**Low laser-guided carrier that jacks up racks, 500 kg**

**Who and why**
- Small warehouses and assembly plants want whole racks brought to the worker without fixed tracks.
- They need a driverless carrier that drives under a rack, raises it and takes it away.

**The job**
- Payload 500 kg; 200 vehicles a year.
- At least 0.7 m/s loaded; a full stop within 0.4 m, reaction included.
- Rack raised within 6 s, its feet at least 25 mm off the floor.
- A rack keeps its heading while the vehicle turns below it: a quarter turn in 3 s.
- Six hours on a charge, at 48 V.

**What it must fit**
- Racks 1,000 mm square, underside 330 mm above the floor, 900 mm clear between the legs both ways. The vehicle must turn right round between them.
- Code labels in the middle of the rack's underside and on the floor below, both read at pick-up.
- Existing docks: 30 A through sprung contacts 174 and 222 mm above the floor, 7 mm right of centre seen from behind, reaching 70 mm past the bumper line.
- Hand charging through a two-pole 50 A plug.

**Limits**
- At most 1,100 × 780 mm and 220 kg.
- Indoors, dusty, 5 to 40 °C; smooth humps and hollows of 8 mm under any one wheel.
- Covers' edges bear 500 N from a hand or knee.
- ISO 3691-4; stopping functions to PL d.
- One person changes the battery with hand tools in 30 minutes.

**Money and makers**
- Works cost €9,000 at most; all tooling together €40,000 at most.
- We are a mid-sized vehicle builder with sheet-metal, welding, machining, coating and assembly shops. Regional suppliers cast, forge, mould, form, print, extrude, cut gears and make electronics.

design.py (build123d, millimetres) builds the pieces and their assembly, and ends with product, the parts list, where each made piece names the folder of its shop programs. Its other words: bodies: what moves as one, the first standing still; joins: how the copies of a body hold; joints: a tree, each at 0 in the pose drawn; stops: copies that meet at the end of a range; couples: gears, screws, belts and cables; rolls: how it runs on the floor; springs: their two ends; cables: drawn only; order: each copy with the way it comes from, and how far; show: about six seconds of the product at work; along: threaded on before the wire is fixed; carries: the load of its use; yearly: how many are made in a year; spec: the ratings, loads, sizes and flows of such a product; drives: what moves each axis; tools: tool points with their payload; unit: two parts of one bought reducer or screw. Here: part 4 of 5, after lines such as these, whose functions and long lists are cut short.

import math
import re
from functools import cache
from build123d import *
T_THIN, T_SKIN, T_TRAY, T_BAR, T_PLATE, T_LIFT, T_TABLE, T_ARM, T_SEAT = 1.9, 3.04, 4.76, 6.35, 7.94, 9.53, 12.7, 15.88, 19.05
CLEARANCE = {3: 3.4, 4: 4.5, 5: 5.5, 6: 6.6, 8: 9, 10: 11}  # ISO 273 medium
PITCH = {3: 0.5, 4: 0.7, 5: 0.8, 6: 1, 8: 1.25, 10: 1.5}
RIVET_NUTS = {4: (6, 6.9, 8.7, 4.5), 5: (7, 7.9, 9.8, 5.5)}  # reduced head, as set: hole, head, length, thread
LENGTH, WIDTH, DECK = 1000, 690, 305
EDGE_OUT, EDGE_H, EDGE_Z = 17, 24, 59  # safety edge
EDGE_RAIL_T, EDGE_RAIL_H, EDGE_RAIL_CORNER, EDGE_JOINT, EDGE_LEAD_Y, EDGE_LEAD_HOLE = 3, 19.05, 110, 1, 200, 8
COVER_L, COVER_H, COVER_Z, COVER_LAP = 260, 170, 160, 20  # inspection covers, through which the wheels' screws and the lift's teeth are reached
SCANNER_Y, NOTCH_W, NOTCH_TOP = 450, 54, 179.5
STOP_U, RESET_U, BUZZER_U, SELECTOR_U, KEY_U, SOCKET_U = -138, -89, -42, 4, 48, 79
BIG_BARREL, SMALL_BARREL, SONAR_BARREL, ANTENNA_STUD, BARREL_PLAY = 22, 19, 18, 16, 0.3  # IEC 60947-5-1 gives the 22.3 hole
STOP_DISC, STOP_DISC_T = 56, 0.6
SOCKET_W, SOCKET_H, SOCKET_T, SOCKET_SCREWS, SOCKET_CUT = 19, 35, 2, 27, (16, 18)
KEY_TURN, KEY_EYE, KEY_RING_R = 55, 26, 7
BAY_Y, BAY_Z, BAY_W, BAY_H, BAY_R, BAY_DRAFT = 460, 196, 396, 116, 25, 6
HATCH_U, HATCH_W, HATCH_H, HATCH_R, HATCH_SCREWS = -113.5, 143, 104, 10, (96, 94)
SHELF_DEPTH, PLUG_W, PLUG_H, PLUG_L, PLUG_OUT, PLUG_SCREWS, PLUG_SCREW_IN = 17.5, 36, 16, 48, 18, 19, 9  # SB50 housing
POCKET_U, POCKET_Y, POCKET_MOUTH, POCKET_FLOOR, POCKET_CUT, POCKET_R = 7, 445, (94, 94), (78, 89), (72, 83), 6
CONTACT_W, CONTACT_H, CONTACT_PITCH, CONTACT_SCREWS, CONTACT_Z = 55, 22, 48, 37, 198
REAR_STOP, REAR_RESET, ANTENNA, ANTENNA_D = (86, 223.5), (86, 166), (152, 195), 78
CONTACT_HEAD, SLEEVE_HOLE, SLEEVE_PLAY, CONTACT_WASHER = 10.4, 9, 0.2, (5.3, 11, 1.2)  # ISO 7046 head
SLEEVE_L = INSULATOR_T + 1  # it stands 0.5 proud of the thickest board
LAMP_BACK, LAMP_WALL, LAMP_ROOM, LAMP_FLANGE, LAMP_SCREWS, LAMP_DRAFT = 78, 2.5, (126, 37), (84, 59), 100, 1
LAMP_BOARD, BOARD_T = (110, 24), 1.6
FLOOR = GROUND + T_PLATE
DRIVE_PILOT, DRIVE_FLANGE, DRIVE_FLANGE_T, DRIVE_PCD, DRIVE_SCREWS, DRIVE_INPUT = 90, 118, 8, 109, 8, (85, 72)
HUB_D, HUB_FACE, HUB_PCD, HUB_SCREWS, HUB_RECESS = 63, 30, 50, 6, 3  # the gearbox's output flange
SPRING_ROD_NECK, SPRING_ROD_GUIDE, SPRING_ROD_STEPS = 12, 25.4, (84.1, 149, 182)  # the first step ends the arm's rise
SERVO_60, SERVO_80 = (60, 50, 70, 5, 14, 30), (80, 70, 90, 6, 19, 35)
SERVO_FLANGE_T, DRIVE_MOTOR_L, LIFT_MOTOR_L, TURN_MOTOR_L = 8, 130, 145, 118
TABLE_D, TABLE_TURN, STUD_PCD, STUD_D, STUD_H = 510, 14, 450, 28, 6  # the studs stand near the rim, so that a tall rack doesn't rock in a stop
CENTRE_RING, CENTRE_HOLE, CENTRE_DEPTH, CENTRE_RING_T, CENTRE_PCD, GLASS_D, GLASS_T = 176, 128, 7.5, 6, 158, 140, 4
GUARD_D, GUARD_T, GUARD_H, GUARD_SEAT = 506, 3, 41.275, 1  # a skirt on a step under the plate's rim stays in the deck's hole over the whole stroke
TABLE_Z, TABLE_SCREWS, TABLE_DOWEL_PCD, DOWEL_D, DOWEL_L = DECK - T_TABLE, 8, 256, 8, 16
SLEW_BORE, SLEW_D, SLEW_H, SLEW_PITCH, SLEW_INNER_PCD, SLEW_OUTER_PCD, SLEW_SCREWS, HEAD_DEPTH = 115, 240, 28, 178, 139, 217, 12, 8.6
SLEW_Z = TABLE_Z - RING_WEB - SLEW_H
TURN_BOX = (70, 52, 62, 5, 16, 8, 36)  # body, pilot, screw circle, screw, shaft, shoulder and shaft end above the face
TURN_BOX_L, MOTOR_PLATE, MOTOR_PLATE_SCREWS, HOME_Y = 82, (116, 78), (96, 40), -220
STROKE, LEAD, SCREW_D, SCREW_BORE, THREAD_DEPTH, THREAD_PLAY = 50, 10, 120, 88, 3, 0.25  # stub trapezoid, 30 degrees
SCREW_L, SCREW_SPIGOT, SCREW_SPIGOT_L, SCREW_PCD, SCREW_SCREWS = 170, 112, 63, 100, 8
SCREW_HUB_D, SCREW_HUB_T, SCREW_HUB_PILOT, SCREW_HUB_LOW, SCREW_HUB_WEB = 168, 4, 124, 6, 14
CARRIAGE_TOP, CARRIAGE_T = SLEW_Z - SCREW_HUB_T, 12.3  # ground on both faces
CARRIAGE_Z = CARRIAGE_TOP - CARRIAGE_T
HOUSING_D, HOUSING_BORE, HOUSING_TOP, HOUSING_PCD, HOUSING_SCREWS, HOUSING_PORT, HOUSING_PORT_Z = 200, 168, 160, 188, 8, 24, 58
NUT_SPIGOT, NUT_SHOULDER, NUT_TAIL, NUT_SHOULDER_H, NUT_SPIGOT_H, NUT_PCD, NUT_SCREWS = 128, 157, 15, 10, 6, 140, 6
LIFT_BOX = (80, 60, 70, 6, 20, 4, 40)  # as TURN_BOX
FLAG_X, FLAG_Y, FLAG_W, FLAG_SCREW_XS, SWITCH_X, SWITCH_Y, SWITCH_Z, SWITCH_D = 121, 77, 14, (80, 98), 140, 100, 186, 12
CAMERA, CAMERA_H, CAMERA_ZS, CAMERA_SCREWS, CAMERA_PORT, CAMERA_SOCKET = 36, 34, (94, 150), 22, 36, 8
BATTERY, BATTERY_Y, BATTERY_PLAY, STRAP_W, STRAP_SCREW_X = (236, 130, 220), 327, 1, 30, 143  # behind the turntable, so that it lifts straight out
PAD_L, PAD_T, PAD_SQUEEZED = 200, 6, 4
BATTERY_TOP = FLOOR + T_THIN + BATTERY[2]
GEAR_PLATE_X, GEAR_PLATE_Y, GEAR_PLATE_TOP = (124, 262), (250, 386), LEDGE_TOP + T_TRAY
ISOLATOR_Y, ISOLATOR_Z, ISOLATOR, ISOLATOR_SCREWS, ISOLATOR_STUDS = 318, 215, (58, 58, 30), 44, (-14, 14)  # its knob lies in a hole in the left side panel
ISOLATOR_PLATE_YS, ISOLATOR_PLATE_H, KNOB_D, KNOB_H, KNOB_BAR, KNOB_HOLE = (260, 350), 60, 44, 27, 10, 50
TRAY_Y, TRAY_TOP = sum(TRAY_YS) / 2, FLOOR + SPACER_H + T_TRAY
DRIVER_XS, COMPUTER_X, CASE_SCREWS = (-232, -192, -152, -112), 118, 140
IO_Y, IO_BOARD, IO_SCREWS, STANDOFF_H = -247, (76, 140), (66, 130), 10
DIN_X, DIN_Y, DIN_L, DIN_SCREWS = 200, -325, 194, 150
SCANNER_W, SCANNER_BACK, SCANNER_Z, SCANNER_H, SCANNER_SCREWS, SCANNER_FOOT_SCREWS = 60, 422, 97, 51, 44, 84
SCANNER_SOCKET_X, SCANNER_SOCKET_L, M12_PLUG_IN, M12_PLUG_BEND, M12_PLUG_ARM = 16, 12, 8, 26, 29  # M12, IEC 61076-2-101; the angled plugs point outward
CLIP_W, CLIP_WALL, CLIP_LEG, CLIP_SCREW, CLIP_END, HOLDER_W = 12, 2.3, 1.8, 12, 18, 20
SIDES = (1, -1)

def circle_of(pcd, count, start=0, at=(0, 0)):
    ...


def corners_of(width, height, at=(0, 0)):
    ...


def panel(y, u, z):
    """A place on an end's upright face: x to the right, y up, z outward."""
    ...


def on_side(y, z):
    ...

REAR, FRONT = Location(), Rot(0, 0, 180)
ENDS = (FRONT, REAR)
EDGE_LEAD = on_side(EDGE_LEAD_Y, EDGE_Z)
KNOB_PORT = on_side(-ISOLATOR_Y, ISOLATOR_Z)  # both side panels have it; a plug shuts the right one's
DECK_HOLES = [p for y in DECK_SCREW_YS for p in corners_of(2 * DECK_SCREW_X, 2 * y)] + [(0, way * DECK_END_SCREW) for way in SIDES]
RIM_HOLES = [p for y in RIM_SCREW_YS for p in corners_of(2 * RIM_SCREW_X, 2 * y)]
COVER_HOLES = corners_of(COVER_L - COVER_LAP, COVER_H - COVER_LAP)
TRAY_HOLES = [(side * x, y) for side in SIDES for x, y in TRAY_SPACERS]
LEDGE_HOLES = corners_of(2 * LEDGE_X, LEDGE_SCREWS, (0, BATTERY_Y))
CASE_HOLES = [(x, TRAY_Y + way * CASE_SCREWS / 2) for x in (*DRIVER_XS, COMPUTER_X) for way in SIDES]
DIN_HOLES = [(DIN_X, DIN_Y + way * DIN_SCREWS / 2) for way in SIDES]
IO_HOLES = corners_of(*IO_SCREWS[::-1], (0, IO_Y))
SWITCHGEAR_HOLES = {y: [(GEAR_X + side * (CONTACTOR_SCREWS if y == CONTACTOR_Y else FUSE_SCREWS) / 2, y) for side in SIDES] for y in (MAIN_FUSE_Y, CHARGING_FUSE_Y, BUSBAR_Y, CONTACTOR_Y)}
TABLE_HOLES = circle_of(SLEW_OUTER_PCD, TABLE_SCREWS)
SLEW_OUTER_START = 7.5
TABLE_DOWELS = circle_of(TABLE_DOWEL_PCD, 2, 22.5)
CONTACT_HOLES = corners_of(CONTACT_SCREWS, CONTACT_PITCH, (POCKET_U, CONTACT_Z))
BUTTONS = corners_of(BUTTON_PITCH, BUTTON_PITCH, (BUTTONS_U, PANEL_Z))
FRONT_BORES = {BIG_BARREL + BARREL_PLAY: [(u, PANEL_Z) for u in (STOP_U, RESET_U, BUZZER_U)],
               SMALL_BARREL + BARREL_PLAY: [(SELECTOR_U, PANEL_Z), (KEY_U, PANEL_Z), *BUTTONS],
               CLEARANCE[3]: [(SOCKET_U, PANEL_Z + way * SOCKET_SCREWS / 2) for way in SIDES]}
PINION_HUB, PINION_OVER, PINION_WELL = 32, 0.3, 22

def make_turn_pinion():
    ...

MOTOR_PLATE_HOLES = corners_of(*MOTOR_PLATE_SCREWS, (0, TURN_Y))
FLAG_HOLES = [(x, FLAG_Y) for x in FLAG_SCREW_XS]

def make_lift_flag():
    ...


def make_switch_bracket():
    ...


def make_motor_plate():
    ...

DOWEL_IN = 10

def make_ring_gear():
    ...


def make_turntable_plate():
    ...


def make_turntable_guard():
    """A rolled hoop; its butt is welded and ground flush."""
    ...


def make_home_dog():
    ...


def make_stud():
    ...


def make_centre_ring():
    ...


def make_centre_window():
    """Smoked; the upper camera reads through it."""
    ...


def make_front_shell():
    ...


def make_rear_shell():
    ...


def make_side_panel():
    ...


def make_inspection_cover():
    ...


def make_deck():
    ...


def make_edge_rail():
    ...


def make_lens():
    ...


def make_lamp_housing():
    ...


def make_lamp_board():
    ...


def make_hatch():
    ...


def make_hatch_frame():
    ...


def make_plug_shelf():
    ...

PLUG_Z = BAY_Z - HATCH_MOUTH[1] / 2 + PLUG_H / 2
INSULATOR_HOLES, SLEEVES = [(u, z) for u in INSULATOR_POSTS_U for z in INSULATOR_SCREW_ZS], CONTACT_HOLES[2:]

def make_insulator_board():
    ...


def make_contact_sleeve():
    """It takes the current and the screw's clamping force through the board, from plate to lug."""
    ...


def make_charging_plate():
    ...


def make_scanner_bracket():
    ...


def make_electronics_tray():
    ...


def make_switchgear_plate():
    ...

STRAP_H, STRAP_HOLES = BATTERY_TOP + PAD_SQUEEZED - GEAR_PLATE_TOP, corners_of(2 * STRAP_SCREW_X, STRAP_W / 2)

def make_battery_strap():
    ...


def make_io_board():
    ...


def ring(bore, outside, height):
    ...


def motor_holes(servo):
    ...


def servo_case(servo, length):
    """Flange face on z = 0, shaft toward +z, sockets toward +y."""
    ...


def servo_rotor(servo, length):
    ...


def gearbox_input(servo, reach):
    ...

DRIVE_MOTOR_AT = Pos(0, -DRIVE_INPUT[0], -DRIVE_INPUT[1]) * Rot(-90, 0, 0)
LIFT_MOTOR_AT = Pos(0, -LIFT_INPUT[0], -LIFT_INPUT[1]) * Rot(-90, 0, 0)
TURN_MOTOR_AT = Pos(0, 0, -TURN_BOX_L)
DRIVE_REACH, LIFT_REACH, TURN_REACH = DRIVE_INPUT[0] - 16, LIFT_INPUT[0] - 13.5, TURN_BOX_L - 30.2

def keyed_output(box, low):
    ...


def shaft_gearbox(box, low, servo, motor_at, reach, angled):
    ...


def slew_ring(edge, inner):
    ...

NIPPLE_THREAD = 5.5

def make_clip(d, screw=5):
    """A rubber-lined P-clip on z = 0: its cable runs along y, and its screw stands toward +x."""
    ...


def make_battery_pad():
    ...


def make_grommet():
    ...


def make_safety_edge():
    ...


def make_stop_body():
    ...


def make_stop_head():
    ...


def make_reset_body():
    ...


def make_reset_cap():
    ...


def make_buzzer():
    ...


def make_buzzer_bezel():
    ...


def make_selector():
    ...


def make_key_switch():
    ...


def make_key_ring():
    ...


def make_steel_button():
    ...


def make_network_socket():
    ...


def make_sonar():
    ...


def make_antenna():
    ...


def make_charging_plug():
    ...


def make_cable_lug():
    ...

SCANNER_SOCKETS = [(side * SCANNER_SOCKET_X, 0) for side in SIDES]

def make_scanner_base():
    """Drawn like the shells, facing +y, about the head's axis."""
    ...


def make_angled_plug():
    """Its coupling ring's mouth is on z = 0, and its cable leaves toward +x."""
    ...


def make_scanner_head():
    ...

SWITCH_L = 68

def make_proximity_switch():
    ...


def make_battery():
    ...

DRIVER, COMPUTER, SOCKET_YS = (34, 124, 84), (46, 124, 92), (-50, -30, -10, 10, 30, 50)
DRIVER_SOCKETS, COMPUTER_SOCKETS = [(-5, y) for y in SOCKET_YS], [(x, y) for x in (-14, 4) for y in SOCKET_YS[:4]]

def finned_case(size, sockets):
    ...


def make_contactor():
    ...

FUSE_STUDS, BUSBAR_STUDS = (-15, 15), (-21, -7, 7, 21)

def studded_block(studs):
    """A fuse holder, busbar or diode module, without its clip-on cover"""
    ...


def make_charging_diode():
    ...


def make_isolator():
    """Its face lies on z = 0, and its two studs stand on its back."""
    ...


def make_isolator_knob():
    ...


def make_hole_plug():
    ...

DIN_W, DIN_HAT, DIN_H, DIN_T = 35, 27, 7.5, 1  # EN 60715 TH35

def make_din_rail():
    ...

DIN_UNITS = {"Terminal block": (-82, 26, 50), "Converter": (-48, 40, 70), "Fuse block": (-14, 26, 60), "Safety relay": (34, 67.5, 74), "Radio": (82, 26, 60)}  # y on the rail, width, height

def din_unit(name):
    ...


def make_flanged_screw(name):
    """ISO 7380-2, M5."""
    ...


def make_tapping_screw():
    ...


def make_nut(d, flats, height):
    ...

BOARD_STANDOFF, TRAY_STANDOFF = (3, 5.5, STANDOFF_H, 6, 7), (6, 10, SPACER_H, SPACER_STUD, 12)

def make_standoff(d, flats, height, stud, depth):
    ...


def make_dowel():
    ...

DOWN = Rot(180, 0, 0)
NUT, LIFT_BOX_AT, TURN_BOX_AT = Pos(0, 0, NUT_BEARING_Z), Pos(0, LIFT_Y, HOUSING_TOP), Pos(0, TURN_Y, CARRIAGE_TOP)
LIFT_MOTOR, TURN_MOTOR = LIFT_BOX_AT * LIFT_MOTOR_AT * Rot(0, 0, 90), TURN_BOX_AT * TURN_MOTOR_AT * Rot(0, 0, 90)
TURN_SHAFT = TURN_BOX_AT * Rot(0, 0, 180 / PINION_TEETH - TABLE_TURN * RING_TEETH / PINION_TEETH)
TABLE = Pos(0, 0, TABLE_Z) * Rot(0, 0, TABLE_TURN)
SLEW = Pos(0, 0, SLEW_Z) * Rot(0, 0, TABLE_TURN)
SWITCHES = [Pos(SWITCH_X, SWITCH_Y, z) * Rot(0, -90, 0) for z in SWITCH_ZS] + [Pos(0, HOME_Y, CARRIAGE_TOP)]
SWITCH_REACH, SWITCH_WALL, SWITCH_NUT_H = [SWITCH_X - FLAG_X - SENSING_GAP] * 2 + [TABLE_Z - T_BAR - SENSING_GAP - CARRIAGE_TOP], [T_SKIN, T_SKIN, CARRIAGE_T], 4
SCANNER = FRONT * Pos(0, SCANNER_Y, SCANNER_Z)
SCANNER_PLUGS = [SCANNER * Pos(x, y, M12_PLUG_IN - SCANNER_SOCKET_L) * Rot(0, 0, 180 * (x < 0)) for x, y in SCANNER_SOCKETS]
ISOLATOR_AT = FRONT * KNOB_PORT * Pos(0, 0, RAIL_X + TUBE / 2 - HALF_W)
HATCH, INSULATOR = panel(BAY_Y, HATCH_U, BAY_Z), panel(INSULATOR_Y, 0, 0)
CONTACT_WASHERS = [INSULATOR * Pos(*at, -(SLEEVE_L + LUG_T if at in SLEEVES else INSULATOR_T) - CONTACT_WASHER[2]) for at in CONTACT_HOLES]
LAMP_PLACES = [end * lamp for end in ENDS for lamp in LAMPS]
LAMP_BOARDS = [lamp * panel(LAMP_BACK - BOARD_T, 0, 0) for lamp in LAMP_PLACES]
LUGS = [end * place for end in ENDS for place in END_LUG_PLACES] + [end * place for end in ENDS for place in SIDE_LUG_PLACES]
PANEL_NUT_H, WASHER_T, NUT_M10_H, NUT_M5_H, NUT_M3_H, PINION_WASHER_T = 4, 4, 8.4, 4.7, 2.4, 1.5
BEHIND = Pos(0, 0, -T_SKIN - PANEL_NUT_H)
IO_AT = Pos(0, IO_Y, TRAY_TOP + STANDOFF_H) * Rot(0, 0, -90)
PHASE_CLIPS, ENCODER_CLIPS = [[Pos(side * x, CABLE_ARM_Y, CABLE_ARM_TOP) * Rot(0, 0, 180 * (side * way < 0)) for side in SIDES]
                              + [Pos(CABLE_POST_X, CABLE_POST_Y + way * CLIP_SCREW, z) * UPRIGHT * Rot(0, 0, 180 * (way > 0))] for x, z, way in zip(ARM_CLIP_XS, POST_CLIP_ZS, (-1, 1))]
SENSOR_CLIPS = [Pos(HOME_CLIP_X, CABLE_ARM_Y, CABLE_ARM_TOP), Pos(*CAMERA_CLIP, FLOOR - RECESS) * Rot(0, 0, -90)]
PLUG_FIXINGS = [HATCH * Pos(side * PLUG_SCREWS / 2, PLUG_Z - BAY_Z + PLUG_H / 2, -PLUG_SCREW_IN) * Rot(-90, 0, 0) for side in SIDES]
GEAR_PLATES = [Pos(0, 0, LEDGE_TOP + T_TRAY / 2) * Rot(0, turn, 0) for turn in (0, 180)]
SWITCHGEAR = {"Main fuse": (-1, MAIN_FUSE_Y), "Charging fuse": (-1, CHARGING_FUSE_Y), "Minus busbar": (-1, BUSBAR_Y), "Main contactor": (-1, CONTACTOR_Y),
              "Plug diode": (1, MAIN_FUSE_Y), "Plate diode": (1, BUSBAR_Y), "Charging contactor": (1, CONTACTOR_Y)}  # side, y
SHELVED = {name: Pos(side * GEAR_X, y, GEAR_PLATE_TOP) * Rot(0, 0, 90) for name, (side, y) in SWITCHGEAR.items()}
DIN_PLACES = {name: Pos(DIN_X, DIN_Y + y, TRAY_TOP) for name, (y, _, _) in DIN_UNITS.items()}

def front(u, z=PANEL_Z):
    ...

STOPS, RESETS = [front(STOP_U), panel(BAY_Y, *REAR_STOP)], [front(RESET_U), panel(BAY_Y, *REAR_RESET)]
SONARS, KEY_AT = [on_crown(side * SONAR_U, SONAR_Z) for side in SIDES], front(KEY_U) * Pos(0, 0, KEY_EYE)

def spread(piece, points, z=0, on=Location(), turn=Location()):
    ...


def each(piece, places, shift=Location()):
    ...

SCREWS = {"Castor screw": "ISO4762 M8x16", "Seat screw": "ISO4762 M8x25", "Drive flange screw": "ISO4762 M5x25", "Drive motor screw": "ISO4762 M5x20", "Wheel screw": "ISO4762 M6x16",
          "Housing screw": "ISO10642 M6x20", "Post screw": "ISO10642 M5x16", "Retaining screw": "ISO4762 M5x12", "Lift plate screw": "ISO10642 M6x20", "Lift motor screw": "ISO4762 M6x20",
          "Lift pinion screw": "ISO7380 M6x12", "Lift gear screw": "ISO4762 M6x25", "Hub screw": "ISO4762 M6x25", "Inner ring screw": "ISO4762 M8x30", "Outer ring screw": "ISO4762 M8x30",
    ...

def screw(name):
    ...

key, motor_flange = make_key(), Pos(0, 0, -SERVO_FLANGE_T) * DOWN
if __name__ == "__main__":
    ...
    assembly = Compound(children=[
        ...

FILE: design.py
        *spread(screw("Hub"), circle_of(SCREW_PCD, SCREW_SCREWS, 22.5), CARRIAGE_TOP + SCREW_HUB_WEB),  # Hub screw
        Pos(0, FLAG_Y, CARRIAGE_Z) * make_lift_flag(),  # Lift flag-1
        *spread(screw("Flag"), FLAG_HOLES, CARRIAGE_Z - T_SKIN, turn=DOWN),  # Flag screw
        Pos(SWITCH_X, SWITCH_Y, FLOOR) * Rot(0, 0, -90) * make_switch_bracket(),  # Switch bracket-1
        *each(make_proximity_switch(), [place * Pos(0, 0, reach) for place, reach in zip(SWITCHES, SWITCH_REACH)]),  # Proximity switch
        *each(make_nut(SWITCH_D, 17, SWITCH_NUT_H), SWITCHES + [place * Pos(0, 0, -wall - SWITCH_NUT_H) for place, wall in zip(SWITCHES, SWITCH_WALL)]),  # Switch nut

        Pos(0, 0, SLEW_Z) * slew_ring(SLEW_BORE, True),  # Slewing inner ring-1
        SLEW * slew_ring(SLEW_D, False),  # Slewing outer ring-1
        *spread(screw("Inner ring"), circle_of(SLEW_INNER_PCD, SLEW_SCREWS), CARRIAGE_Z, turn=DOWN),  # Inner ring screw
        *spread(screw("Outer ring"), circle_of(SLEW_OUTER_PCD, SLEW_SCREWS, SLEW_OUTER_START), HEAD_DEPTH, SLEW, DOWN),  # Outer ring screw
        TABLE * make_ring_gear(),  # Ring gear-1
        *spread(make_dowel(), TABLE_DOWELS, -DOWEL_IN, TABLE),  # Dowel
        TURN_BOX_AT * make_motor_plate(),  # Motor plate-1
        *spread(screw("Motor plate"), MOTOR_PLATE_HOLES, CARRIAGE_TOP + T_PLATE),  # Motor plate screw
        TURN_BOX_AT * shaft_gearbox(TURN_BOX, 30, SERVO_60, TURN_MOTOR_AT, TURN_REACH, False),  # Turn gearbox-1
        TURN_SHAFT * keyed_output(TURN_BOX, 30),  # Turn gearbox output-1
        TURN_MOTOR * gearbox_input(SERVO_60, TURN_REACH),  # Turn gearbox input-1
        *spread(screw("Turn gearbox"), circle_of(TURN_BOX[2], 4, 45), T_PLATE, TURN_BOX_AT),  # Turn gearbox screw
        TURN_MOTOR * servo_case(SERVO_60, TURN_MOTOR_L),  # Turn motor-1
        TURN_MOTOR * servo_rotor(SERVO_60, TURN_MOTOR_L),  # Turn motor rotor-1
        *spread(screw("Turn motor"), motor_holes(SERVO_60), on=TURN_MOTOR, turn=motor_flange),  # Turn motor screw
        TURN_SHAFT * Pos(0, 0, TURN_BOX[5]) * make_turn_pinion(),  # Turn pinion-1
        TURN_SHAFT * Pos(0, 0, TURN_BOX[6] + PINION_OVER) * ring(5.3, 20, PINION_WASHER_T),  # Turn pinion washer-1
        TURN_SHAFT * Pos(0, 0, TURN_BOX[6] + PINION_OVER + PINION_WASHER_T) * screw("Turn pinion"),  # Turn pinion screw-1
        TABLE * make_turntable_plate(),  # Turntable plate-1
        *spread(screw("Table"), TABLE_HOLES, T_TABLE, TABLE),  # Table screw
        *spread(make_stud(), circle_of(STUD_PCD, 4), T_TABLE, TABLE),  # Stud
        *spread(screw("Stud"), circle_of(STUD_PCD, 4), T_TABLE + STUD_H, TABLE),  # Stud screw
        TABLE * Pos(0, 0, T_TABLE - CENTRE_DEPTH) * make_centre_window(),  # Centre window-1
        TABLE * Pos(0, 0, T_TABLE - CENTRE_DEPTH) * make_centre_ring(),  # Centre ring-1
        *spread(screw("Centre ring"), circle_of(CENTRE_PCD, 4, 45), T_TABLE - CENTRE_DEPTH + CENTRE_RING_T, TABLE),  # Centre ring screw
        TABLE * Pos(0, 0, GUARD_SEAT - GUARD_H / 2) * make_turntable_guard(),  # Turntable guard-1
        Pos(0, HOME_Y, TABLE_Z - T_BAR) * make_home_dog(),  # Home dog-1

        Pos(0, BATTERY_Y, FLOOR + T_THIN) * make_battery(),  # Battery-1
        *each(make_switchgear_plate(), GEAR_PLATES),  # Switchgear plate
        *spread(screw("Switchgear plate"), LEDGE_HOLES, GEAR_PLATE_TOP),  # Switchgear plate screw
        Pos(0, BATTERY_Y, GEAR_PLATE_TOP) * make_battery_strap(),  # Battery strap-1
        Pos(0, BATTERY_Y, BATTERY_TOP + PAD_SQUEEZED) * make_battery_pad(),  # Battery pad-1
        *spread(screw("Strap"), STRAP_HOLES, GEAR_PLATE_TOP + T_THIN, Pos(0, BATTERY_Y)),  # Strap screw
        *each(make_contactor(), [SHELVED["Charging contactor"], SHELVED["Main contactor"]]),  # Contactor
        SHELVED["Main fuse"] * studded_block(FUSE_STUDS),  # Main fuse-1
        SHELVED["Charging fuse"] * studded_block(FUSE_STUDS),  # Charging fuse-1
        SHELVED["Minus busbar"] * studded_block(BUSBAR_STUDS),  # Minus busbar-1
        *each(make_charging_diode(), [SHELVED["Plug diode"], SHELVED["Plate diode"]]),  # Charging diode
        *spread(screw("Switchgear"), [(side * x, y) for side, row in SWITCHGEAR.values() for x, y in SWITCHGEAR_HOLES[row]], GEAR_PLATE_TOP + 3),  # Switchgear screw
        ISOLATOR_AT * make_isolator(),  # Isolator-1
        ISOLATOR_AT * make_isolator_knob(),  # Isolator knob-1
        *spread(screw("Isolator"), corners_of(ISOLATOR_SCREWS, ISOLATOR_SCREWS), T_TRAY, ISOLATOR_AT),  # Isolator screw
        *spread(make_standoff(*TRAY_STANDOFF), TRAY_HOLES, FLOOR),  # Tray spacer
        Pos(0, 0, TRAY_TOP - T_TRAY) * make_electronics_tray(),  # Electronics tray-1
        *spread(screw("Tray"), TRAY_HOLES, TRAY_TOP),  # Tray screw
        *spread(finned_case(DRIVER, DRIVER_SOCKETS), [(x, TRAY_Y) for x in DRIVER_XS], TRAY_TOP),  # Servo drive
        Pos(COMPUTER_X, TRAY_Y, TRAY_TOP) * finned_case(COMPUTER, COMPUTER_SOCKETS),  # Computer-1
        *spread(screw("Case"), CASE_HOLES, TRAY_TOP + 3),  # Case screw
        *spread(make_standoff(*BOARD_STANDOFF), IO_HOLES, TRAY_TOP),  # Standoff
        IO_AT * make_io_board(),  # IO board-1
        *spread(screw("Board"), IO_HOLES, TRAY_TOP + STANDOFF_H + BOARD_T),  # Board screw
        Pos(DIN_X, DIN_Y, TRAY_TOP) * make_din_rail(),  # DIN rail-1
        *spread(screw("Rail"), DIN_HOLES, TRAY_TOP + DIN_T),  # Rail screw
        DIN_PLACES["Terminal block"] * din_unit("Terminal block"),  # Terminal block-1
        DIN_PLACES["Converter"] * din_unit("Converter"),  # Converter-1
        DIN_PLACES["Fuse block"] * din_unit("Fuse block"),  # Fuse block-1
        DIN_PLACES["Safety relay"] * din_unit("Safety relay"),  # Safety relay-1
        DIN_PLACES["Radio"] * din_unit("Radio"),  # Radio-1
        *each(make_clip(7), PHASE_CLIPS),  # Motor cable clip
        *each(make_clip(5.5), ENCODER_CLIPS),  # Encoder cable clip
        *each(screw("Clip"), PHASE_CLIPS + ENCODER_CLIPS, Pos(CLIP_SCREW, 0, CLIP_LEG)),  # Clip screw
        SENSOR_CLIPS[0] * make_clip(4, 4),  # Sensor cable clip-1
        SENSOR_CLIPS[1] * make_clip(4.5, 4),  # Camera cable clip-1
        *each(screw("Sensor clip"), SENSOR_CLIPS, Pos(CLIP_SCREW, 0, CLIP_LEG)),  # Sensor clip screw
        FRONT * Pos(0, SCANNER_BACK - T_SKIN, FLOOR) * make_scanner_bracket(),  # Scanner bracket-1
        SCANNER * make_scanner_base(),  # Scanner base-1
        SCANNER * Pos(0, 0, SCANNER_H) * make_scanner_head(),  # Scanner head-1
        SCANNER_PLUGS[0] * make_angled_plug(),  # Scanner network plug-1
        SCANNER_PLUGS[1] * make_angled_plug(),  # Scanner plug-1
        *each(screw("Scanner"), [FRONT * panel(SCANNER_BACK - T_SKIN, side * SCANNER_SCREWS / 2, SCANNER_Z + SCANNER_H / 2) for side in SIDES], DOWN),  # Scanner screw
        INSULATOR * make_insulator_board(),  # Insulator board-1
        *spread(screw("Insulator"), INSULATOR_HOLES, on=INSULATOR),  # Insulator screw
        *spread(make_charging_plate(), [(POCKET_U, CONTACT_Z + way * CONTACT_PITCH / 2) for way in SIDES], on=INSULATOR),  # Charging plate
        *spread(screw("Contact"), CONTACT_HOLES, T_TRAY, INSULATOR),  # Contact screw
        *spread(make_contact_sleeve(), SLEEVES, -SLEEVE_L, INSULATOR),  # Contact sleeve
        *each(make_cable_lug(), [INSULATOR * Pos(u, z, -SLEEVE_L) * Rot(0, 0, turn) for (u, z), turn in zip(SLEEVES, (180, 0))], Rot(0, 180, 0)),  # Cable lug
        *each(ring(*CONTACT_WASHER), CONTACT_WASHERS),  # Contact washer
        *each(make_nut(5, 8, NUT_M5_H), CONTACT_WASHERS, Pos(0, 0, -NUT_M5_H)),  # Contact nut

        FRONT * make_front_shell(),  # Front shell-1
        REAR * make_rear_shell(),  # Rear shell-1
        *each(make_side_panel(), ENDS),  # Side panel
        KNOB_PORT * make_hole_plug(),  # Hole plug-1
        *each(make_inspection_cover(), ENDS, on_side(0, COVER_Z)),  # Inspection cover
        *[s for end in ENDS for s in spread(screw("Cover"), COVER_HOLES, T_THIN, end * on_side(0, COVER_Z))],  # Cover screw
        *spread(screw("Rim"), RIM_HOLES, DECK),  # Rim screw
        Pos(0, 0, DECK - T_SKIN) * make_deck(),  # Deck-1
        *spread(screw("Deck"), DECK_HOLES, DECK),  # Deck screw
        *each(make_edge_rail(), ENDS, Pos(0, 0, EDGE_Z)),  # Edge rail
        *each(make_flanged_screw(SCREWS["Edge screw"]), LUGS, Pos(0, 0, EDGE_RAIL_T)),  # Edge screw
        *each(make_grommet(), ENDS, EDGE_LEAD),  # Grommet
        *each(make_safety_edge(), ENDS, Pos(0, 0, EDGE_Z)),  # Safety edge
        *each(make_lens(), LAMP_PLACES),  # Lens
        *each(make_lamp_housing(), LAMP_PLACES),  # Lamp housing
        *each(make_lamp_board(), LAMP_BOARDS),  # Lamp board
        *each(make_tapping_screw(), [board * Pos(side * LAMP_SCREWS / 2, 0) for board in LAMP_BOARDS for side in SIDES], DOWN),  # Lamp screw
        *each(ring(BIG_BARREL + BARREL_PLAY, STOP_DISC, STOP_DISC_T), STOPS),  # Stop disc
        *each(make_stop_body(), STOPS, Pos(0, 0, STOP_DISC_T)),  # Emergency stop
        *each(make_stop_head(), STOPS, Pos(0, 0, STOP_DISC_T)),  # Emergency stop head
        *each(make_reset_body(), RESETS),  # Reset button
        *each(make_reset_cap(), RESETS),  # Reset button cap
        front(BUZZER_U) * make_buzzer(),  # Buzzer-1
        front(BUZZER_U) * make_buzzer_bezel(),  # Buzzer bezel-1
        *each(make_nut(BIG_BARREL, 25, PANEL_NUT_H), [STOPS[0], RESETS[0], front(BUZZER_U), STOPS[1], RESETS[1]], BEHIND),  # Large panel nut
        front(SELECTOR_U) * make_selector(),  # Selector-1
        front(KEY_U) * Rot(0, 0, -KEY_TURN) * make_key_switch(),  # Key switch-1
        KEY_AT * Rot(0, 0, -KEY_TURN) * key,  # Key-1
        KEY_AT * Pos(0, -KEY_RING_R - 0.2) * make_key_ring(),  # Key ring-1

        KEY_AT * Pos(0, -2 * KEY_RING_R - 1.4) * Rot(-90, 0, 0) * Rot(0, 0, 65) * key,  # Spare key-1
        *each(make_steel_button(), [front(u, z) for u, z in BUTTONS]),  # Steel button
        *each(make_nut(SMALL_BARREL, 22, PANEL_NUT_H), [front(u, z) for u, z in FRONT_BORES[SMALL_BARREL + BARREL_PLAY]], BEHIND),  # Small panel nut
        front(SOCKET_U) * make_network_socket(),  # Network socket-1
        *each(screw("Socket"), [front(u, z) for u, z in FRONT_BORES[CLEARANCE[3]]], Pos(0, 0, SOCKET_T)),  # Socket screw
        *each(make_nut(3, 5.5, NUT_M3_H), [front(u, z) for u, z in FRONT_BORES[CLEARANCE[3]]], Pos(0, 0, -T_SKIN - NUT_M3_H)),  # Socket nut
        *each(make_sonar(), SONARS),  # Range sensor
        *each(make_nut(SONAR_BARREL, 21, PANEL_NUT_H), SONARS, BEHIND),  # Range sensor nut
        panel(BAY_Y, *ANTENNA) * make_antenna(),  # Antenna-1
        panel(BAY_Y, *ANTENNA) * BEHIND * make_nut(ANTENNA_STUD, 19, PANEL_NUT_H),  # Antenna nut-1
        HATCH * Pos(0, 0, -T_SKIN - T_TRAY) * make_hatch_frame(),  # Hatch frame-1
        HATCH * make_hatch(),  # Hatch-1
        HATCH * make_plug_shelf(),  # Plug shelf-1
        HATCH * Pos(0, PLUG_Z - BAY_Z) * make_charging_plug(),  # Charging plug-1
        *each(screw("Plug"), PLUG_FIXINGS),  # Plug screw
        *each(make_nut(3, 5.5, NUT_M3_H), PLUG_FIXINGS, Pos(0, 0, -PLUG_H - T_THIN - NUT_M3_H)),  # Plug nut
        *spread(screw("Hatch"), corners_of(*HATCH_SCREWS), T_THIN, HATCH),  # Hatch screw
    ])


GREY, DARK, BLACK, ZINC = "#d3d2c8 paint", "dark grey paint", "blackened steel", "zinc steel"
S235, DC01, C45, CRMO, ALU, ALU_SHEET = "mild steel S235", "steel DC01", "steel C45", "alloy steel 42CrMo4", "aluminium 6061-T6", "aluminium 5052-H32"
UP, UNDER, AHEAD, ASTERN, RIGHT, LEFT = (0, 0, 1), (0, 0, -1), (0, -1, 0), (0, 1, 0), (1, 0, 0), (-1, 0, 0)
HANDS = ("right", "left")

MADE = {"Base plate": (S235, DARK), "Spine": (S235, DARK), "Castor beam": (S235, DARK), "Frame post": (S235, DARK), "Side rail": (S235, DARK), "Cross rail": (S235, DARK),
        "Edge lug": (S235, DARK), "Battery tray": (DC01, DARK), "Swing arm": (S235, DARK), "Spring lug": (S235, DARK), "Pivot shaft": (C45, "ground steel"), "Bearing seat": (S235, BLACK),
        "Spring rod": ("free-cutting steel 11SMnPb30", ZINC), "Spring": ("spring steel", BLACK), "Wheel centre": (S235, BLACK), "Tyre": ("TPU", "#c8501e plastic"),
        "Camera bracket": (DC01, ZINC), "Lift housing": (ALU, "aluminium"), "Lift nut": ("phosphor bronze", "bronze"), "Retaining ring": (DC01, ZINC), "Lift plate": (S235, BLACK),
        "Lift pinion": (C45, "steel"), "Lift gear": (CRMO, BLACK), "Hollow screw": (CRMO, "steel"), "Guide post": (ALU, "aluminium"), "Guide rod": (C45, "chrome"),
        "Carriage plate": (S235, BLACK), "Screw hub": (C45, BLACK), "Lift flag": (DC01, ZINC), "Switch bracket": (DC01, ZINC), "Ring gear": (CRMO, BLACK), "Motor plate": (S235, BLACK),
        "Turn pinion": (C45, "steel"), "Turntable plate": (S235, BLACK), "Stud": ("free-cutting steel 11SMnPb30", BLACK), "Centre window": ("acrylic", "#6b625c plastic"),
        "Centre ring": (S235, BLACK), "Switchgear plate": (ALU_SHEET, "aluminium"), "Battery strap": (DC01, ZINC), "Electronics tray": (ALU_SHEET, "aluminium"),
        "IO board": ("FR4", "green plastic"), "Scanner bracket": (DC01, ZINC), "Insulator post": (S235, DARK), "Insulator board": ("phenolic laminate", "#1d8a3a plastic"),
        "Charging plate": ("copper", "nickel"), "Front shell": ("ABS", GREY), "Rear shell": ("ABS", GREY), "Side panel": (ALU_SHEET, GREY), "Inspection cover": (DC01, GREY),
        "Deck": (ALU_SHEET, GREY), "Edge rail": ("aluminium 6063-T6", "aluminium"), "Lens": ("acrylic", "#8fe8a6 plastic"), "Lamp housing": ("ABS", "white plastic"), "Lamp board": ("FR4", "white plastic"),
        "Cable arm": (S235, DARK), "Cable post": (S235, DARK), "Turntable guard": (S235, BLACK), "Home dog": (S235, BLACK),
        "Hatch frame": (S235, ZINC), "Hatch": (DC01, GREY), "Plug shelf": (DC01, GREY),
        "Cross rib": (S235, DARK), "Pivot pad": (S235, DARK), "Shelf ledge": (S235, DARK), "Post foot": (S235, DARK), "Rail tab": (S235, DARK), "Castor mount": (S235, DARK),
        "Port window": ("acrylic", "clear"), "Contact sleeve": ("copper", "tin"),
        "Beam hub": (S235, DARK), "Beam pin": (C45, "ground steel"), "Beam arch": (S235, BLACK), "Isolator plate": (S235, DARK)}


def copies(name, *numbers):
    return [f"{name}-{n}" for n in numbers]


def run(name, count, start=0):
    return copies(name, *range(start + 1, start + count + 1))


def thread(d, start, end, male=False, pitch=None):
    return {"male": male, "d": d, "pitch": pitch or PITCH[d], "from": list(start), "to": list(end)}


def taps(d, points, z, depth, on=Location()):
    """Tapped holes that go from z to z - depth."""
    return [thread(d, (on * Pos(x, y, z)).position, (on * Pos(x, y, z - depth)).position) for x, y in points]


def fine(d, top, bottom, male):
    return [thread(d, (0, 0, top), (0, 0, bottom), male, 1)]


def unit(name, material, finish, grams, threads=None):
    return {"bought": name, "material": material, "finish": finish, "grams": grams, **({"threads": threads} if threads else {})}


def panel_nut(d, flats):
    return unit(f"panel nut M{d}x1, {flats} across flats", "brass", "nickel", 4, fine(d, PANEL_NUT_H, 0, False))


def rivet_nut(d, grams):
    _, _, length, threaded = RIVET_NUTS[d]
    return unit(f"blind rivet nut M{d}, reduced head, sheet 0.5-3.5, steel", "steel", ZINC, grams, taps(d, [(0, 0)], threaded - length, threaded))


def standoff(material, finish, grams, d, flats, height, stud, depth):
    return unit(f"hexagon standoff M{d} x {height}, {flats} across flats, male-female", material, finish, grams, [thread(d, (0, 0, 0), (0, 0, -stud), True), *taps(d, [(0, 0)], height, depth)])


def angled_plug(kind):
    return unit(f"angled M12 plug, {kind}, screened", "TPU", "black plastic", 22, fine(12, 0, -M12_PLUG_IN, False))


def clip(d, screw):
    return unit(f"P-clip for a {d} mm cable, band {CLIP_W} wide, rubber-lined steel, M{screw}", "steel", ZINC, 5)


PLANNED = {"Spring rod": {"threads": [thread(10, (0, 0, SPRING_ROD_STEPS[1] + 2.5), (0, 0, SPRING_ROD_STEPS[2]), True)]}}
CASTOR = "twin-wheel swivel castor, top plate 104 x 90, 75 x 25 polyurethane, 250 kg"
DRIVE_BOX_NAME = "right-angle planetary gearbox 90, 40:1, flange output, sealed, 110 N m"
LIFT_BOX_NAME = "right-angle planetary gearbox 80, 10:1, shaft 20, 38 N m"
TURN_BOX_NAME = "planetary gearbox 70, 40:1, shaft 16 in taper roller bearings, 3.2 kN radial, 40 N m, 64 at most"
DRIVE_SERVO = "servo motor 48 V 400 W, 1.27 N m, 3000 rpm (3500 at most), flange 60, 24 V spring brake, sine-cosine safety encoder"
LIFT_SERVO = "servo motor 48 V 750 W, 2.39 N m, 3000 rpm, flange 80, 24 V spring brake, 2500-line encoder"
TURN_SERVO = "short servo motor 48 V 400 W, 1.27 N m, 3000 rpm, flange 60, 24 V spring brake, 2500-line encoder"
NUT_BEARING_NAME = "thin section bearing 150 x 176 x 13, four-point, 23 kN"
SLEW_NAME = "bolted crossed roller bearing 115 x 240 x 28, static 135 kN"
STOP_NAME = "emergency stop button 22 mm, steel body, 28 mm head, twist release, 2 NC"
RESET_NAME = "push button 22 mm, momentary, flush, green, 2 NO"
BUZZER_NAME = "panel buzzer 22 mm, 24 V 0.5 W"
KEY_NAME = "key switch 19 mm, 2 positions, maintained, 1 NO, with key"
SCANNER_NAME = "laser scanner 270 degrees, 10 m, Ethernet, 16 protective fields chosen by inputs, two safety outputs, 24 V 4 W"
ISOLATOR_NAME = "rotary battery isolator 60 V 100 A, rear mounting, lockable when off"

BOUGHT = {
    "Lifting eye": unit("eye bolt DIN580 M8, 140 kg, steel C15E, zinc-plated", "steel", ZINC, 60, [thread(8, (0, 0, 0), (0, 0, -13), True)]),
    "Castor plate": unit(CASTOR, "steel", ZINC, 720), "Castor fork": unit(CASTOR, "steel", ZINC, 480), "Castor wheels": unit(CASTOR, "polyurethane on steel", "#c8501e plastic", 450),
    "Pivot bush": unit("flanged sintered bronze bush 20 x 26 x 20", "sintered bronze", "bronze", 34),
    "Guide bush": unit("sintered bronze bush 25 x 32 x 25", "sintered bronze", "bronze", 52), "Upper guide bush": unit("sintered bronze bush 25 x 35 x 25", "sintered bronze", "bronze", 78),
    "Grease nipple": unit("grease nipple M6, DIN 71412 C, 90 degrees", "steel", ZINC, 8.3, [thread(6, (0, 0, 0), (0, 0, -NIPPLE_THREAD), True)]),
    "Rubber buffer": unit("rubber buffer 20 x 15, one stud M6", "rubber", "black rubber", 12, [thread(6, (0, 0, 0), (0, 0, -7), True)]),
    "Spring washer": unit("extra large washer ISO7094 M10, 11 x 34 x 3", "steel", ZINC, 19), "Rod washer": unit("hardened washer DIN6340 M10, 10.5 x 28 x 4", "steel", BLACK, 16),
    "Lift pinion washer": unit("penny washer M6 x 25", "steel", ZINC, 5), "Turn pinion washer": unit("penny washer M5 x 20", "steel", ZINC, 3),
    "Spring nut": {"bought": "ISO4032 M10"}, "Contact nut": {"bought": "ISO4032 M5"}, "Socket nut": {"bought": "ISO4032 M3"}, "Plug nut": {"bought": "ISO4032 M3"},
    "Small rivet nut": rivet_nut(4, 1.1), "Large rivet nut": rivet_nut(5, 1.6), **{name: unit("thick washer DIN7349 M8, 8.4 x 21 x 4", "steel", ZINC, 9) for name in ("Eye washer", "Beam pin washer")},
    "Motor cable clip": clip(7, 5), "Encoder cable clip": clip(5.5, 5), "Sensor cable clip": clip(4, 4), "Camera cable clip": clip(4.5, 4),
    "Port sleeve": unit("rubber sleeve 21 x 24 x 18", "rubber EPDM", "black rubber", 2),
    "Battery pad": unit(f"self-adhesive EPDM foam strip {STRAP_W} x {PAD_T}, {PAD_L} long", "EPDM foam", "black rubber", 5),
    "Contact washer": unit("conical spring washer DIN6796 M5, 5.3 x 11 x 1.2", "spring steel", ZINC, 0.7),
    **{name: {"bought": f"ISO2338 {DOWEL_D}x{DOWEL_L}"} for name in ("Dowel", "Seat dowel")}, "Lamp screw": {"bought": "TAPPING 2.9x9.5"},
    "Drive gearbox": unit(DRIVE_BOX_NAME, "aluminium", "aluminium", 2600, taps(5, circle_of(DRIVE_PCD, DRIVE_SCREWS, 22.5), 0, DRIVE_FLANGE_T) + taps(5, motor_holes(SERVO_60), 0, -14, DRIVE_MOTOR_AT)),
    "Drive gearbox output": unit(DRIVE_BOX_NAME, "steel", "steel", 1100, taps(6, circle_of(HUB_PCD, HUB_SCREWS), HUB_FACE, 13)),
    "Drive gearbox input": unit(DRIVE_BOX_NAME, "steel", "steel", 160),
    "Drive motor": unit(DRIVE_SERVO, "aluminium", "black paint", 1400), "Drive motor rotor": unit(DRIVE_SERVO, "steel", "steel", 400),
    "Lift gearbox": unit(LIFT_BOX_NAME, "aluminium", "aluminium", 3100, taps(6, circle_of(LIFT_BOX[2], 4, 45), 0, 13) + taps(6, motor_holes(SERVO_80), 0, -14, LIFT_MOTOR_AT)),
    "Lift gearbox output": unit(LIFT_BOX_NAME, "steel", "steel", 560, taps(6, [(0, 0)], LIFT_BOX[6], 14)),
    "Lift gearbox input": unit(LIFT_BOX_NAME, "steel", "steel", 220),
    "Lift motor": unit(LIFT_SERVO, "aluminium", "black paint", 2600), "Lift motor rotor": unit(LIFT_SERVO, "steel", "steel", 750),
    "Turn gearbox": unit(TURN_BOX_NAME, "aluminium", "aluminium", 1180, taps(5, circle_of(TURN_BOX[2], 4, 45), 0, 13) + taps(5, motor_holes(SERVO_60), 0, -14, TURN_MOTOR_AT)),
    "Turn gearbox output": unit(TURN_BOX_NAME, "steel", "steel", 200, taps(5, [(0, 0)], TURN_BOX[6], 14)),
    "Turn gearbox input": unit(TURN_BOX_NAME, "steel", "steel", 130),
    "Turn motor": unit(TURN_SERVO, "aluminium", "black paint", 1250), "Turn motor rotor": unit(TURN_SERVO, "steel", "steel", 350),
    "Nut bearing outer ring": unit(NUT_BEARING_NAME, "bearing steel", "ground steel", 210.6), "Nut bearing inner ring": unit(NUT_BEARING_NAME, "bearing steel", "ground steel", 194.4),
    "Nut bearing balls": unit(NUT_BEARING_NAME, "steel balls in a brass cage", "brass", 59.1),
    "Slewing inner ring": unit(SLEW_NAME, "bearing steel", "ground steel", 2829, taps(8, circle_of(SLEW_INNER_PCD, SLEW_SCREWS), SLEW_H, SLEW_H)),
    "Slewing outer ring": unit(SLEW_NAME, "bearing steel", "ground steel", 3971),
    "Camera": unit("code-reading camera with ring light, Ethernet, 24 V 3 W", "aluminium", "black paint", 90, taps(3, [(side * CAMERA_SCREWS / 2, 0) for side in SIDES], 0, 7, panel(CAMERA / 2, 0, 0))),
    "Proximity switch": unit("inductive proximity switch M12x1, 4 mm, push-pull output, 24 V", "brass", "nickel", 30, fine(SWITCH_D, 0, 8 - SWITCH_L, True)), "Switch nut": panel_nut(SWITCH_D, 17),
    "Battery": unit("lithium iron phosphate battery 48 V 30 Ah, steel case, with protection board, thermistors, 80 A breaker, shrouded socket and CAN", "steel", "#25507a paint", 16000),
    "Contactor": unit("sealed DC contactor 100 A, coil 24 V 4 W, 1 NO, with mirror contact", "pa6", "black plastic", 190),
    "Main fuse": unit("bolt-in fuse 60 A 58 V in covered holder", "pa6", "black plastic", 60), "Charging fuse": unit("bolt-in fuse 40 A 58 V in covered holder", "pa6", "black plastic", 60),
    "Minus busbar": unit("covered busbar 100 A, four studs", "pa6", "black plastic", 70),
    "Charging diode": unit("ideal diode module 60 V 50 A, with a contact that opens while a charger is connected", "aluminium", "black paint", 80),
    "Isolator": unit(ISOLATOR_NAME, "pa6", "black plastic", 170, taps(4, corners_of(ISOLATOR_SCREWS, ISOLATOR_SCREWS), 0, 10)), "Isolator knob": unit(ISOLATOR_NAME, "pa6", "#b81e24 plastic", 30),
    "Hole plug": unit(f"snap-in hole plug {KNOB_HOLE}, for a 3 wall", "pa6", "#d3d2c8 plastic", 5),
    "Tray spacer": standoff("steel", ZINC, 66, *TRAY_STANDOFF),
    "Servo drive": unit("servo drive 48 V, 20 A, 60 A peak, inrush limiter, separate 24 V logic supply, CANopen, safe stop 1, safe torque off, brake output with a release input", "aluminium", "black paint", 450),
    "Computer": unit("fanless navigation computer with gyroscope, CAN and Ethernet switch, 24 V 25 W", "aluminium", "aluminium", 900),
    "Standoff": standoff("brass", "brass", 2, *BOARD_STANDOFF),
    "DIN rail": unit(f"top-hat rail EN 60715 35 x 7.5, {DIN_L} long", "steel", ZINC, 60),
    "Terminal block": unit("distribution block 80 A with four 25 A 58 V branch fuses, with rail clip", "pa6", "grey plastic", 140),
    "Converter": unit("DC converter 48 V to 24 V 10 A, input fuse, remote on, with rail clip", "aluminium", "aluminium", 550),
    "Fuse block": unit("24 V distribution block with six blade fuses of 1 to 4 A, with rail clip", "pa6", "grey plastic", 90),
    "Safety relay": unit("modular two-channel safety controller, PL d, with 8.2 k edge inputs, a speed monitor for two encoders, delayed outputs and CAN, 24 V 8 W, with rail clip", "pa6", "yellow plastic", 450),
    "Radio": unit("wireless LAN client, 24 V 4 W, with rail clip", "aluminium", "dark grey paint", 280),
    "Scanner base": unit(SCANNER_NAME, "aluminium", "#14609a paint", 200, taps(3, [(side * SCANNER_SCREWS / 2, 0) for side in SIDES], 0, -7, panel(SCANNER_BACK - SCANNER_Y, 0, SCANNER_H / 2))
                         + [thread(12, (x, y, 0), (x, y, -SCANNER_SOCKET_L), True, 1) for x, y in SCANNER_SOCKETS]),
    "Scanner plug": angled_plug("12 poles"), "Scanner network plug": angled_plug("4 poles, D-coded"),
    "Scanner head": unit(SCANNER_NAME, "PC", "black plastic", 50),
    "Cable lug": unit("crimp cable lug M5, 6 mm2", "copper", "tin", 4),
    "Grommet": unit("cable grommet for an 8 hole and a 6 wall", "rubber EPDM", "black rubber", 1),
    "Safety edge": unit("pressure-sensitive safety edge 24 x 17, EPDM, 8.2 k, preformed, clip-on", "rubber EPDM", "black rubber", 420),
    "Stop disc": unit("emergency stop legend disc for 22 mm", "PVC", "#f2c014 plastic", 2),
    "Emergency stop": unit(STOP_NAME, "stainless steel", "chrome", 45, fine(BIG_BARREL, 0, -16, True)), "Emergency stop head": unit(STOP_NAME, "aluminium", "#b81e24 paint", 15),
    "Reset button": unit(RESET_NAME, "zinc", "chrome", 45, fine(BIG_BARREL, 0, -16, True)), "Reset button cap": unit(RESET_NAME, "PC", "#0b8468 plastic", 2),
    "Buzzer": unit(BUZZER_NAME, "pa6", "black plastic", 30, fine(BIG_BARREL, 0, -16, True) + fine(25, 12, 4, True)), "Buzzer bezel": unit(BUZZER_NAME, "zinc", "chrome", 20, fine(25, 12, 4, False)),
    "Selector": unit("selector switch 19 mm, 2 positions, maintained, 2 NO", "stainless steel", "stainless steel", 28, fine(SMALL_BARREL, 0, -16, True)),
    "Key switch": unit(KEY_NAME, "stainless steel", "stainless steel", 32, fine(SMALL_BARREL, 0, -16, True)), "Key": unit(KEY_NAME, "brass", "black plastic", 4),
    "Spare key": unit("spare key for the key switch", "brass", "black plastic", 4), "Key ring": unit("split ring 15", "spring steel", "nickel", 0.3),
    "Steel button": unit("stainless push button M19x1, momentary, flat head, 1 NO", "stainless steel", "stainless steel", 22, fine(SMALL_BARREL, 0, -16, True)),
    "Large panel nut": panel_nut(BIG_BARREL, 25), "Small panel nut": panel_nut(SMALL_BARREL, 22), "Range sensor nut": panel_nut(SONAR_BARREL, 21), "Antenna nut": panel_nut(ANTENNA_STUD, 19),
    "Network socket": unit("RJ45 panel coupler, shielded", "zinc", "nickel", 18),
    "Range sensor": unit("ultrasonic range sensor M18x1, stop output NC, 24 V 0.5 W", "PBT", "black plastic", 20, fine(SONAR_BARREL, 0, -16, True)),
    "Antenna": unit("wireless LAN puck antenna 78, stud M16x1", "ABS", "black plastic", 90, fine(ANTENNA_STUD, 0, -16, True)),
    "Charging plug": unit("two-pole battery plug SB50, 50 A", "PC", "grey plastic", 45),
    **{name: {"bought": size} for name, size in SCREWS.items()},
    **{name: {"bought": SCREWS[name], "finish": BLACK} for name in ("Table screw", "Stud screw", "Centre ring screw", "Plug screw")},
    **{name: {"bought": SCREWS[name], "finish": "stainless steel"} for name in ("Rim screw", "Deck screw", "Hatch screw", "Cover screw", "Socket screw")},
    "Edge screw": unit("flanged button screw ISO7380-2 M5x16", "steel", ZINC, 3.3, [thread(5, (0, 0, 0), (0, 0, -16), True)]),
    "Contact screw": unit(f"countersunk screw {SCREWS['Contact screw']}, cross recess, brass", "brass", "brass", 4.5, [thread(5, (0, 0, -2.7), (0, 0, -25), True)])}


def put(names, way=None, travel=60, **more):
    return {"put": [names] if isinstance(names, str) else names, **({"from": list(way), "travel": travel} if way else {}), **more}


def group(name, *steps):
    return {"group": name, "steps": list(steps)}


def outward(place):
    return tuple(Plane(place).z_dir)


def back(way):
    return tuple(-v for v in way)


def gearmotor(name, k, way):
    """A gearbox, then its motor, which comes from that way."""
    return [put([f"{name} gearbox{part}-{k}" for part in ("", " output", " input")]), put([f"{name} motor-{k}", f"{name} motor rotor-{k}"], way),
            put(run(f"{name} motor screw", 4, 4 * k - 4), way, 160)]


def castor(k):
    return [put([f"Castor {part}-{k}" for part in ("plate", "fork", "wheels")], UNDER, 100), put(run("Castor screw", 4, 4 * k - 4), UNDER, 110)]


def side_frame(k, *more):
    """Welded in a jig; the holes of its rivet nuts are drilled afterwards, from its feet."""
    rail = f"Side rail-{3 - k}"
    nuts = [f"{size} rivet nut-{n}" for size, points in (("Small", DECK_HOLES), ("Large", RIM_HOLES)) for n, point in enumerate(points, 1) if rail_under(point) == rail]
    return [group(f"side frame {k}", put(rail), *[put(run(name, 2, 2 * k - 2), UNDER) for name in ("Rail tab", "Frame post", "Post foot")], put(f"Cable arm-{k}", ASTERN, 30), put(nuts, UP, 30), *more),
            put(f"@side frame {k}", UP, 280), put(run("Foot screw", 2, 2 * k - 2), UNDER)]


def rail_under(point):
    x, y = point
    return f"Side rail-{1 + (x > 0)}" if x else f"Cross rail-{1 + (y > 0)}"


def drive_unit(k, out):
    seats = (2 * k - 1, 2 * k)
    return [group(f"gearmotor {k}", *gearmotor("Drive", k, AHEAD)), group(f"wheel {k}", put(f"Wheel centre-{k}"), put(f"Tyre-{k}", in_place="poured")),
            *[group(f"seat {n}", put(f"Bearing seat-{n}"), put(f"Pivot bush-{n}", way, 30)) for n, way in zip(seats, (out, back(out)))],
            group(f"drive unit {k}", put(f"Swing arm-{k}"), put(f"Spring lug-{k}", UP), put(f"Castor mount-{k}", UNDER), put(f"Pivot shaft-{k}", back(out)), put(f"@gearmotor {k}", back(out)),
                  put(run("Drive flange screw", DRIVE_SCREWS, DRIVE_SCREWS * (k - 1)), out, 40), put(f"@seat {seats[0]}", back(out), 40), put(f"@seat {seats[1]}", out, 40)),
            put(f"@drive unit {k}", path=[[0, 0, 60], [250 * out[0], 0, 0]]), put(run("Seat screw", 4, 4 * k - 4), UNDER), *castor(k + 2),
            put(f"@wheel {k}", out, 80), put(run("Wheel screw", HUB_SCREWS, HUB_SCREWS * (k - 1)), out),
            put(f"Spring rod-{k}", UP, 200), put(f"Spring rod screw-{k}", UNDER), put(f"Spring-{k}", UP, 130), put(f"Spring washer-{k}", UP), put(f"Spring nut-{k}", UP), put(f"Spring nut-{k + 2}", UP)]


def lamp_group(k):
    way = outward(LAMP_BOARDS[k - 1])
    return group(f"lamp {k}", put(f"Lamp housing-{k}"), put(f"Lamp board-{k}", back(way), 20), put(run("Lamp screw", 2, 2 * k - 2), back(way), 20), put(f"Lens-{k}", way, 20))


def fit_lamp(k):
    return put(f"@lamp {k}", back(outward(LAMP_BOARDS[k - 1])), 60)


COVER_RIVETS, INSULATOR_RIVETS = run("Small rivet nut", 8, len(DECK_HOLES)), run("Large rivet nut", len(INSULATOR_HOLES), len(RIM_HOLES) + len(LUGS))

ORDER = [
    put("Base plate-1"), put(run("Spine", 2), UP, 100), put(run("Pivot pad", 2), UP, 130), put("Cross rib-1", UP, 130), put(run("Shelf ledge", 2), UP),
    put("Battery tray-1", UP, 130), put(run("Edge lug", len(LUGS)), UP), put(run("Insulator post", 2), UP), put("Cable post-1", UP, 30),
    *[put(f"Large rivet nut-{k}", outward(place), 30) for k, place in enumerate(LUGS, len(RIM_HOLES) + 1)], put(INSULATOR_RIVETS, ASTERN, 30),
    put(run("Eye washer", 4), UP), put(run("Lifting eye", 4), UP), put(run("Rubber buffer", 2), UP), put(run("Seat dowel", 4), UP), put("Port window-1", UP),
    group("cameras", put("Camera bracket-1"), put(run("Camera", 2), AHEAD), put(run("Camera screw", 4), ASTERN, 20)), put("@cameras", UP, 100), put(run("Bracket screw", 2), UP),
    put("Camera cable clip-1", UP, 30), put("Sensor clip screw-2", UP, 30),
    put("Lift housing-1", UP, 280), put("Port sleeve-1", LEFT, 19), put(run("Housing screw", HOUSING_SCREWS), UNDER),
    group("nut", put("Lift nut-1"), put(["Nut bearing outer ring-1", "Nut bearing inner ring-1", "Nut bearing balls-1"], UNDER), put("Retaining ring-1", UNDER), put(run("Retaining screw", NUT_SCREWS), UNDER)),
    put("@nut", UP, 180),
    group("lift drive", *gearmotor("Lift", 1, AHEAD), put("Lift plate-1", UP), put(run("Lift plate screw", 4, HOUSING_SCREWS), UP), put("Lift pinion-1", UP), put("Lift pinion washer-1", UP), put("Lift pinion screw-1", UP)),
    put("@lift drive", path=[[0, 0, 125], [0, 40, 0], [0, 0, 150]]), put(run("Lift plate screw", HOUSING_SCREWS), UP), put("Lift gear-1", UP, 150), put(run("Lift gear screw", NUT_SCREWS), UP),
    group("screw", put("Hollow screw-1"), put("Grease nipple-1", path=[[-20, 0, 0], [0, 0, 110]])), put("@screw", UP, 110, lead=LEAD, at=[0, 0, 0]),
    *[group(f"guide {k}", put(f"Guide post-{k}"), put(f"Guide bush-{k}", UP, 140), put(f"Upper guide bush-{k}", UP), put(f"Guide rod-{k}", UNDER, 220)) for k in range(1, 5)],
    *[put(f"@guide {k}", UP, 280) for k in range(1, 5)], put(run("Post screw", 16), UNDER),
    group("front axle", put("Castor beam-1"), put("Beam hub-1", ASTERN, 80), put(run("Castor mount", 2, 2), UNDER), put("Pivot bush-5", AHEAD, 30), put("Pivot bush-6", ASTERN, 30), put("Beam pin-1", AHEAD, 110),
          *[put(f"{name}-{k}", way, 30) for k, way in ((1, AHEAD), (2, ASTERN)) for name in ("Beam arch", "Beam pin washer", "Beam pin screw")]),
    put("@front axle", UP, 200), put(run("Arch screw", 4), UP), *castor(1), *castor(2),
    group("electronics", put("Electronics tray-1"), put(run("Servo drive", 4) + ["Computer-1"], UP), put(run("Case screw", 10), UP), put(run("Standoff", 4), UP), put("IO board-1", UP),
          put(run("Board screw", 4), UP), put("DIN rail-1", UP), put(run("Rail screw", 2), UP), *[put(f"{name}-1", ASTERN, 210) for name in DIN_UNITS]),
    put(run("Tray spacer", 4), UP), put("@electronics", UP, 150), put(run("Tray screw", 4), UP),
    group("slewing ring", put(["Slewing inner ring-1", "Slewing outer ring-1"]), put("Ring gear-1", UP), put(run("Outer ring screw", SLEW_SCREWS), UNDER), put(run("Dowel", 2), UP)),
    group("turn drive", *gearmotor("Turn", 1, UNDER)),
    group("carriage", put("Carriage plate-1"), put("Screw hub-1", UP), put("Motor plate-1", UP), put(run("Motor plate screw", 4), UP), put("@turn drive", UNDER), put(run("Turn gearbox screw", 4), UP),
          put("@slewing ring", UP), put(run("Inner ring screw", SLEW_SCREWS), UNDER), put("Turn pinion-1", UP), put("Turn pinion washer-1", UP), put("Turn pinion screw-1", UP),
          put("Lift flag-1", UNDER), put(run("Flag screw", 2), UNDER), put("Proximity switch-3", UP, 80), put("Switch nut-3", UP), put("Switch nut-6", UNDER)),
    put("@carriage", UP, 260), put(run("Hub screw", SCREW_SCREWS), UP), put(run("Rod washer", 4), UP), put(run("Rod screw", 4), UP),
    *drive_unit(1, RIGHT), *drive_unit(2, LEFT),
    group("lift switches", put("Switch bracket-1"), put(run("Proximity switch", 2), RIGHT), put(run("Switch nut", 2), LEFT), put(run("Switch nut", 2, 3), RIGHT)),
    put("@lift switches", path=[[0, 0, 80], [40, 0, 0], [0, 0, 200]]), put(run("Bracket screw", 2, 2), UP),
    put(run("Switchgear plate", 2), UP, 120), put(run("Switchgear plate screw", 4), UP),
    put(run("Contactor", 2) + ["Main fuse-1", "Charging fuse-1", "Minus busbar-1", *run("Charging diode", 2)], UP, 120), put(run("Switchgear screw", 2 * len(SWITCHGEAR)), UP),
    *side_frame(1), *side_frame(2, put("Isolator plate-1", LEFT, 30), put(["Isolator-1", "Isolator knob-1"], RIGHT), put(run("Isolator screw", 4), LEFT)),
    put(run("Motor cable clip", 2) + run("Encoder cable clip", 2) + ["Sensor cable clip-1"], UP, 30), put(copies("Clip screw", 1, 2, 4, 5) + ["Sensor clip screw-1"], UP, 30),
    put(["Motor cable clip-3", "Encoder cable clip-3"], RIGHT, 20), put(copies("Clip screw", 3, 6), RIGHT, 20),
    group("scanner", put(["Scanner base-1", "Scanner head-1"]), put("Scanner bracket-1", ASTERN), put(run("Scanner screw", 2), ASTERN)), put("@scanner", UP, 280), put(run("Bracket screw", 2, 4), UP),
    *[put(name, path=[[0, 0, -M12_PLUG_IN - 1], [side * 50, 0, 0], [0, -60, 0]]) for name, side in (("Scanner plug-1", 1), ("Scanner network plug-1", -1))],
    group("charging block", put("Insulator board-1"), put(run("Charging plate", 2), ASTERN), put(run("Contact screw", 4), ASTERN),
          *[put(run(name, count), AHEAD) for name, count in (("Contact sleeve", 2), ("Cable lug", 2), ("Contact washer", 4), ("Contact nut", 4))]),
    put("@charging block", ASTERN), put(run("Insulator screw", 4), ASTERN),
    *[lamp_group(k) for k in range(1, 5)],
    group("front", put("Front shell-1"), fit_lamp(1), fit_lamp(2), put("Stop disc-1", AHEAD),
          *[put(names, AHEAD) for names in (["Emergency stop-1", "Emergency stop head-1"], ["Reset button-1", "Reset button cap-1"], ["Buzzer-1", "Buzzer bezel-1"], ["Key switch-1", "Key-1"])],
          put(["Selector-1", "Network socket-1", *run("Steel button", 4)], AHEAD), put(run("Socket screw", 2), AHEAD), put(run("Socket nut", 2), ASTERN),
          put(run("Large panel nut", 3), ASTERN), put(run("Small panel nut", 6), ASTERN)),
    group("rear", put("Rear shell-1"), fit_lamp(3), fit_lamp(4), put("Hatch frame-1", AHEAD), put("Stop disc-2", ASTERN),
          *[put(names, ASTERN) for names in (["Emergency stop-2", "Emergency stop head-2"], ["Reset button-2", "Reset button cap-2"], ["Antenna-1"])],
          put(run("Large panel nut", 2, 3) + ["Antenna nut-1"], AHEAD),
          *[step for k, place in enumerate(SONARS, 1) for step in (put(f"Range sensor-{k}", outward(place)), put(f"Range sensor nut-{k}", back(outward(place))))]),
    put("@front", AHEAD, 160), put("@rear", ASTERN, 160),
    group("hatch", put("Hatch-1"), put("Plug shelf-1", AHEAD), put("Charging plug-1", ASTERN), put(run("Plug screw", 2), UP), put(run("Plug nut", 2), UNDER)), put("@hatch", ASTERN), put(run("Hatch screw", 4), ASTERN),
    *[step for k, way in ((1, LEFT), (2, RIGHT)) for step in (group(f"side {k}", put(f"Side panel-{k}"), put(COVER_RIVETS[4 * k - 4:4 * k], way)), put(f"@side {k}", way),
                                                               put(f"Inspection cover-{k}", way), put(run("Cover screw", 4, 4 * k - 4), way))],
    put("Hole plug-1", RIGHT, 20), put(run("Rim screw", len(RIM_HOLES)), UP), put("Edge rail-1", AHEAD, 520), put("Edge rail-2", ASTERN, 520),
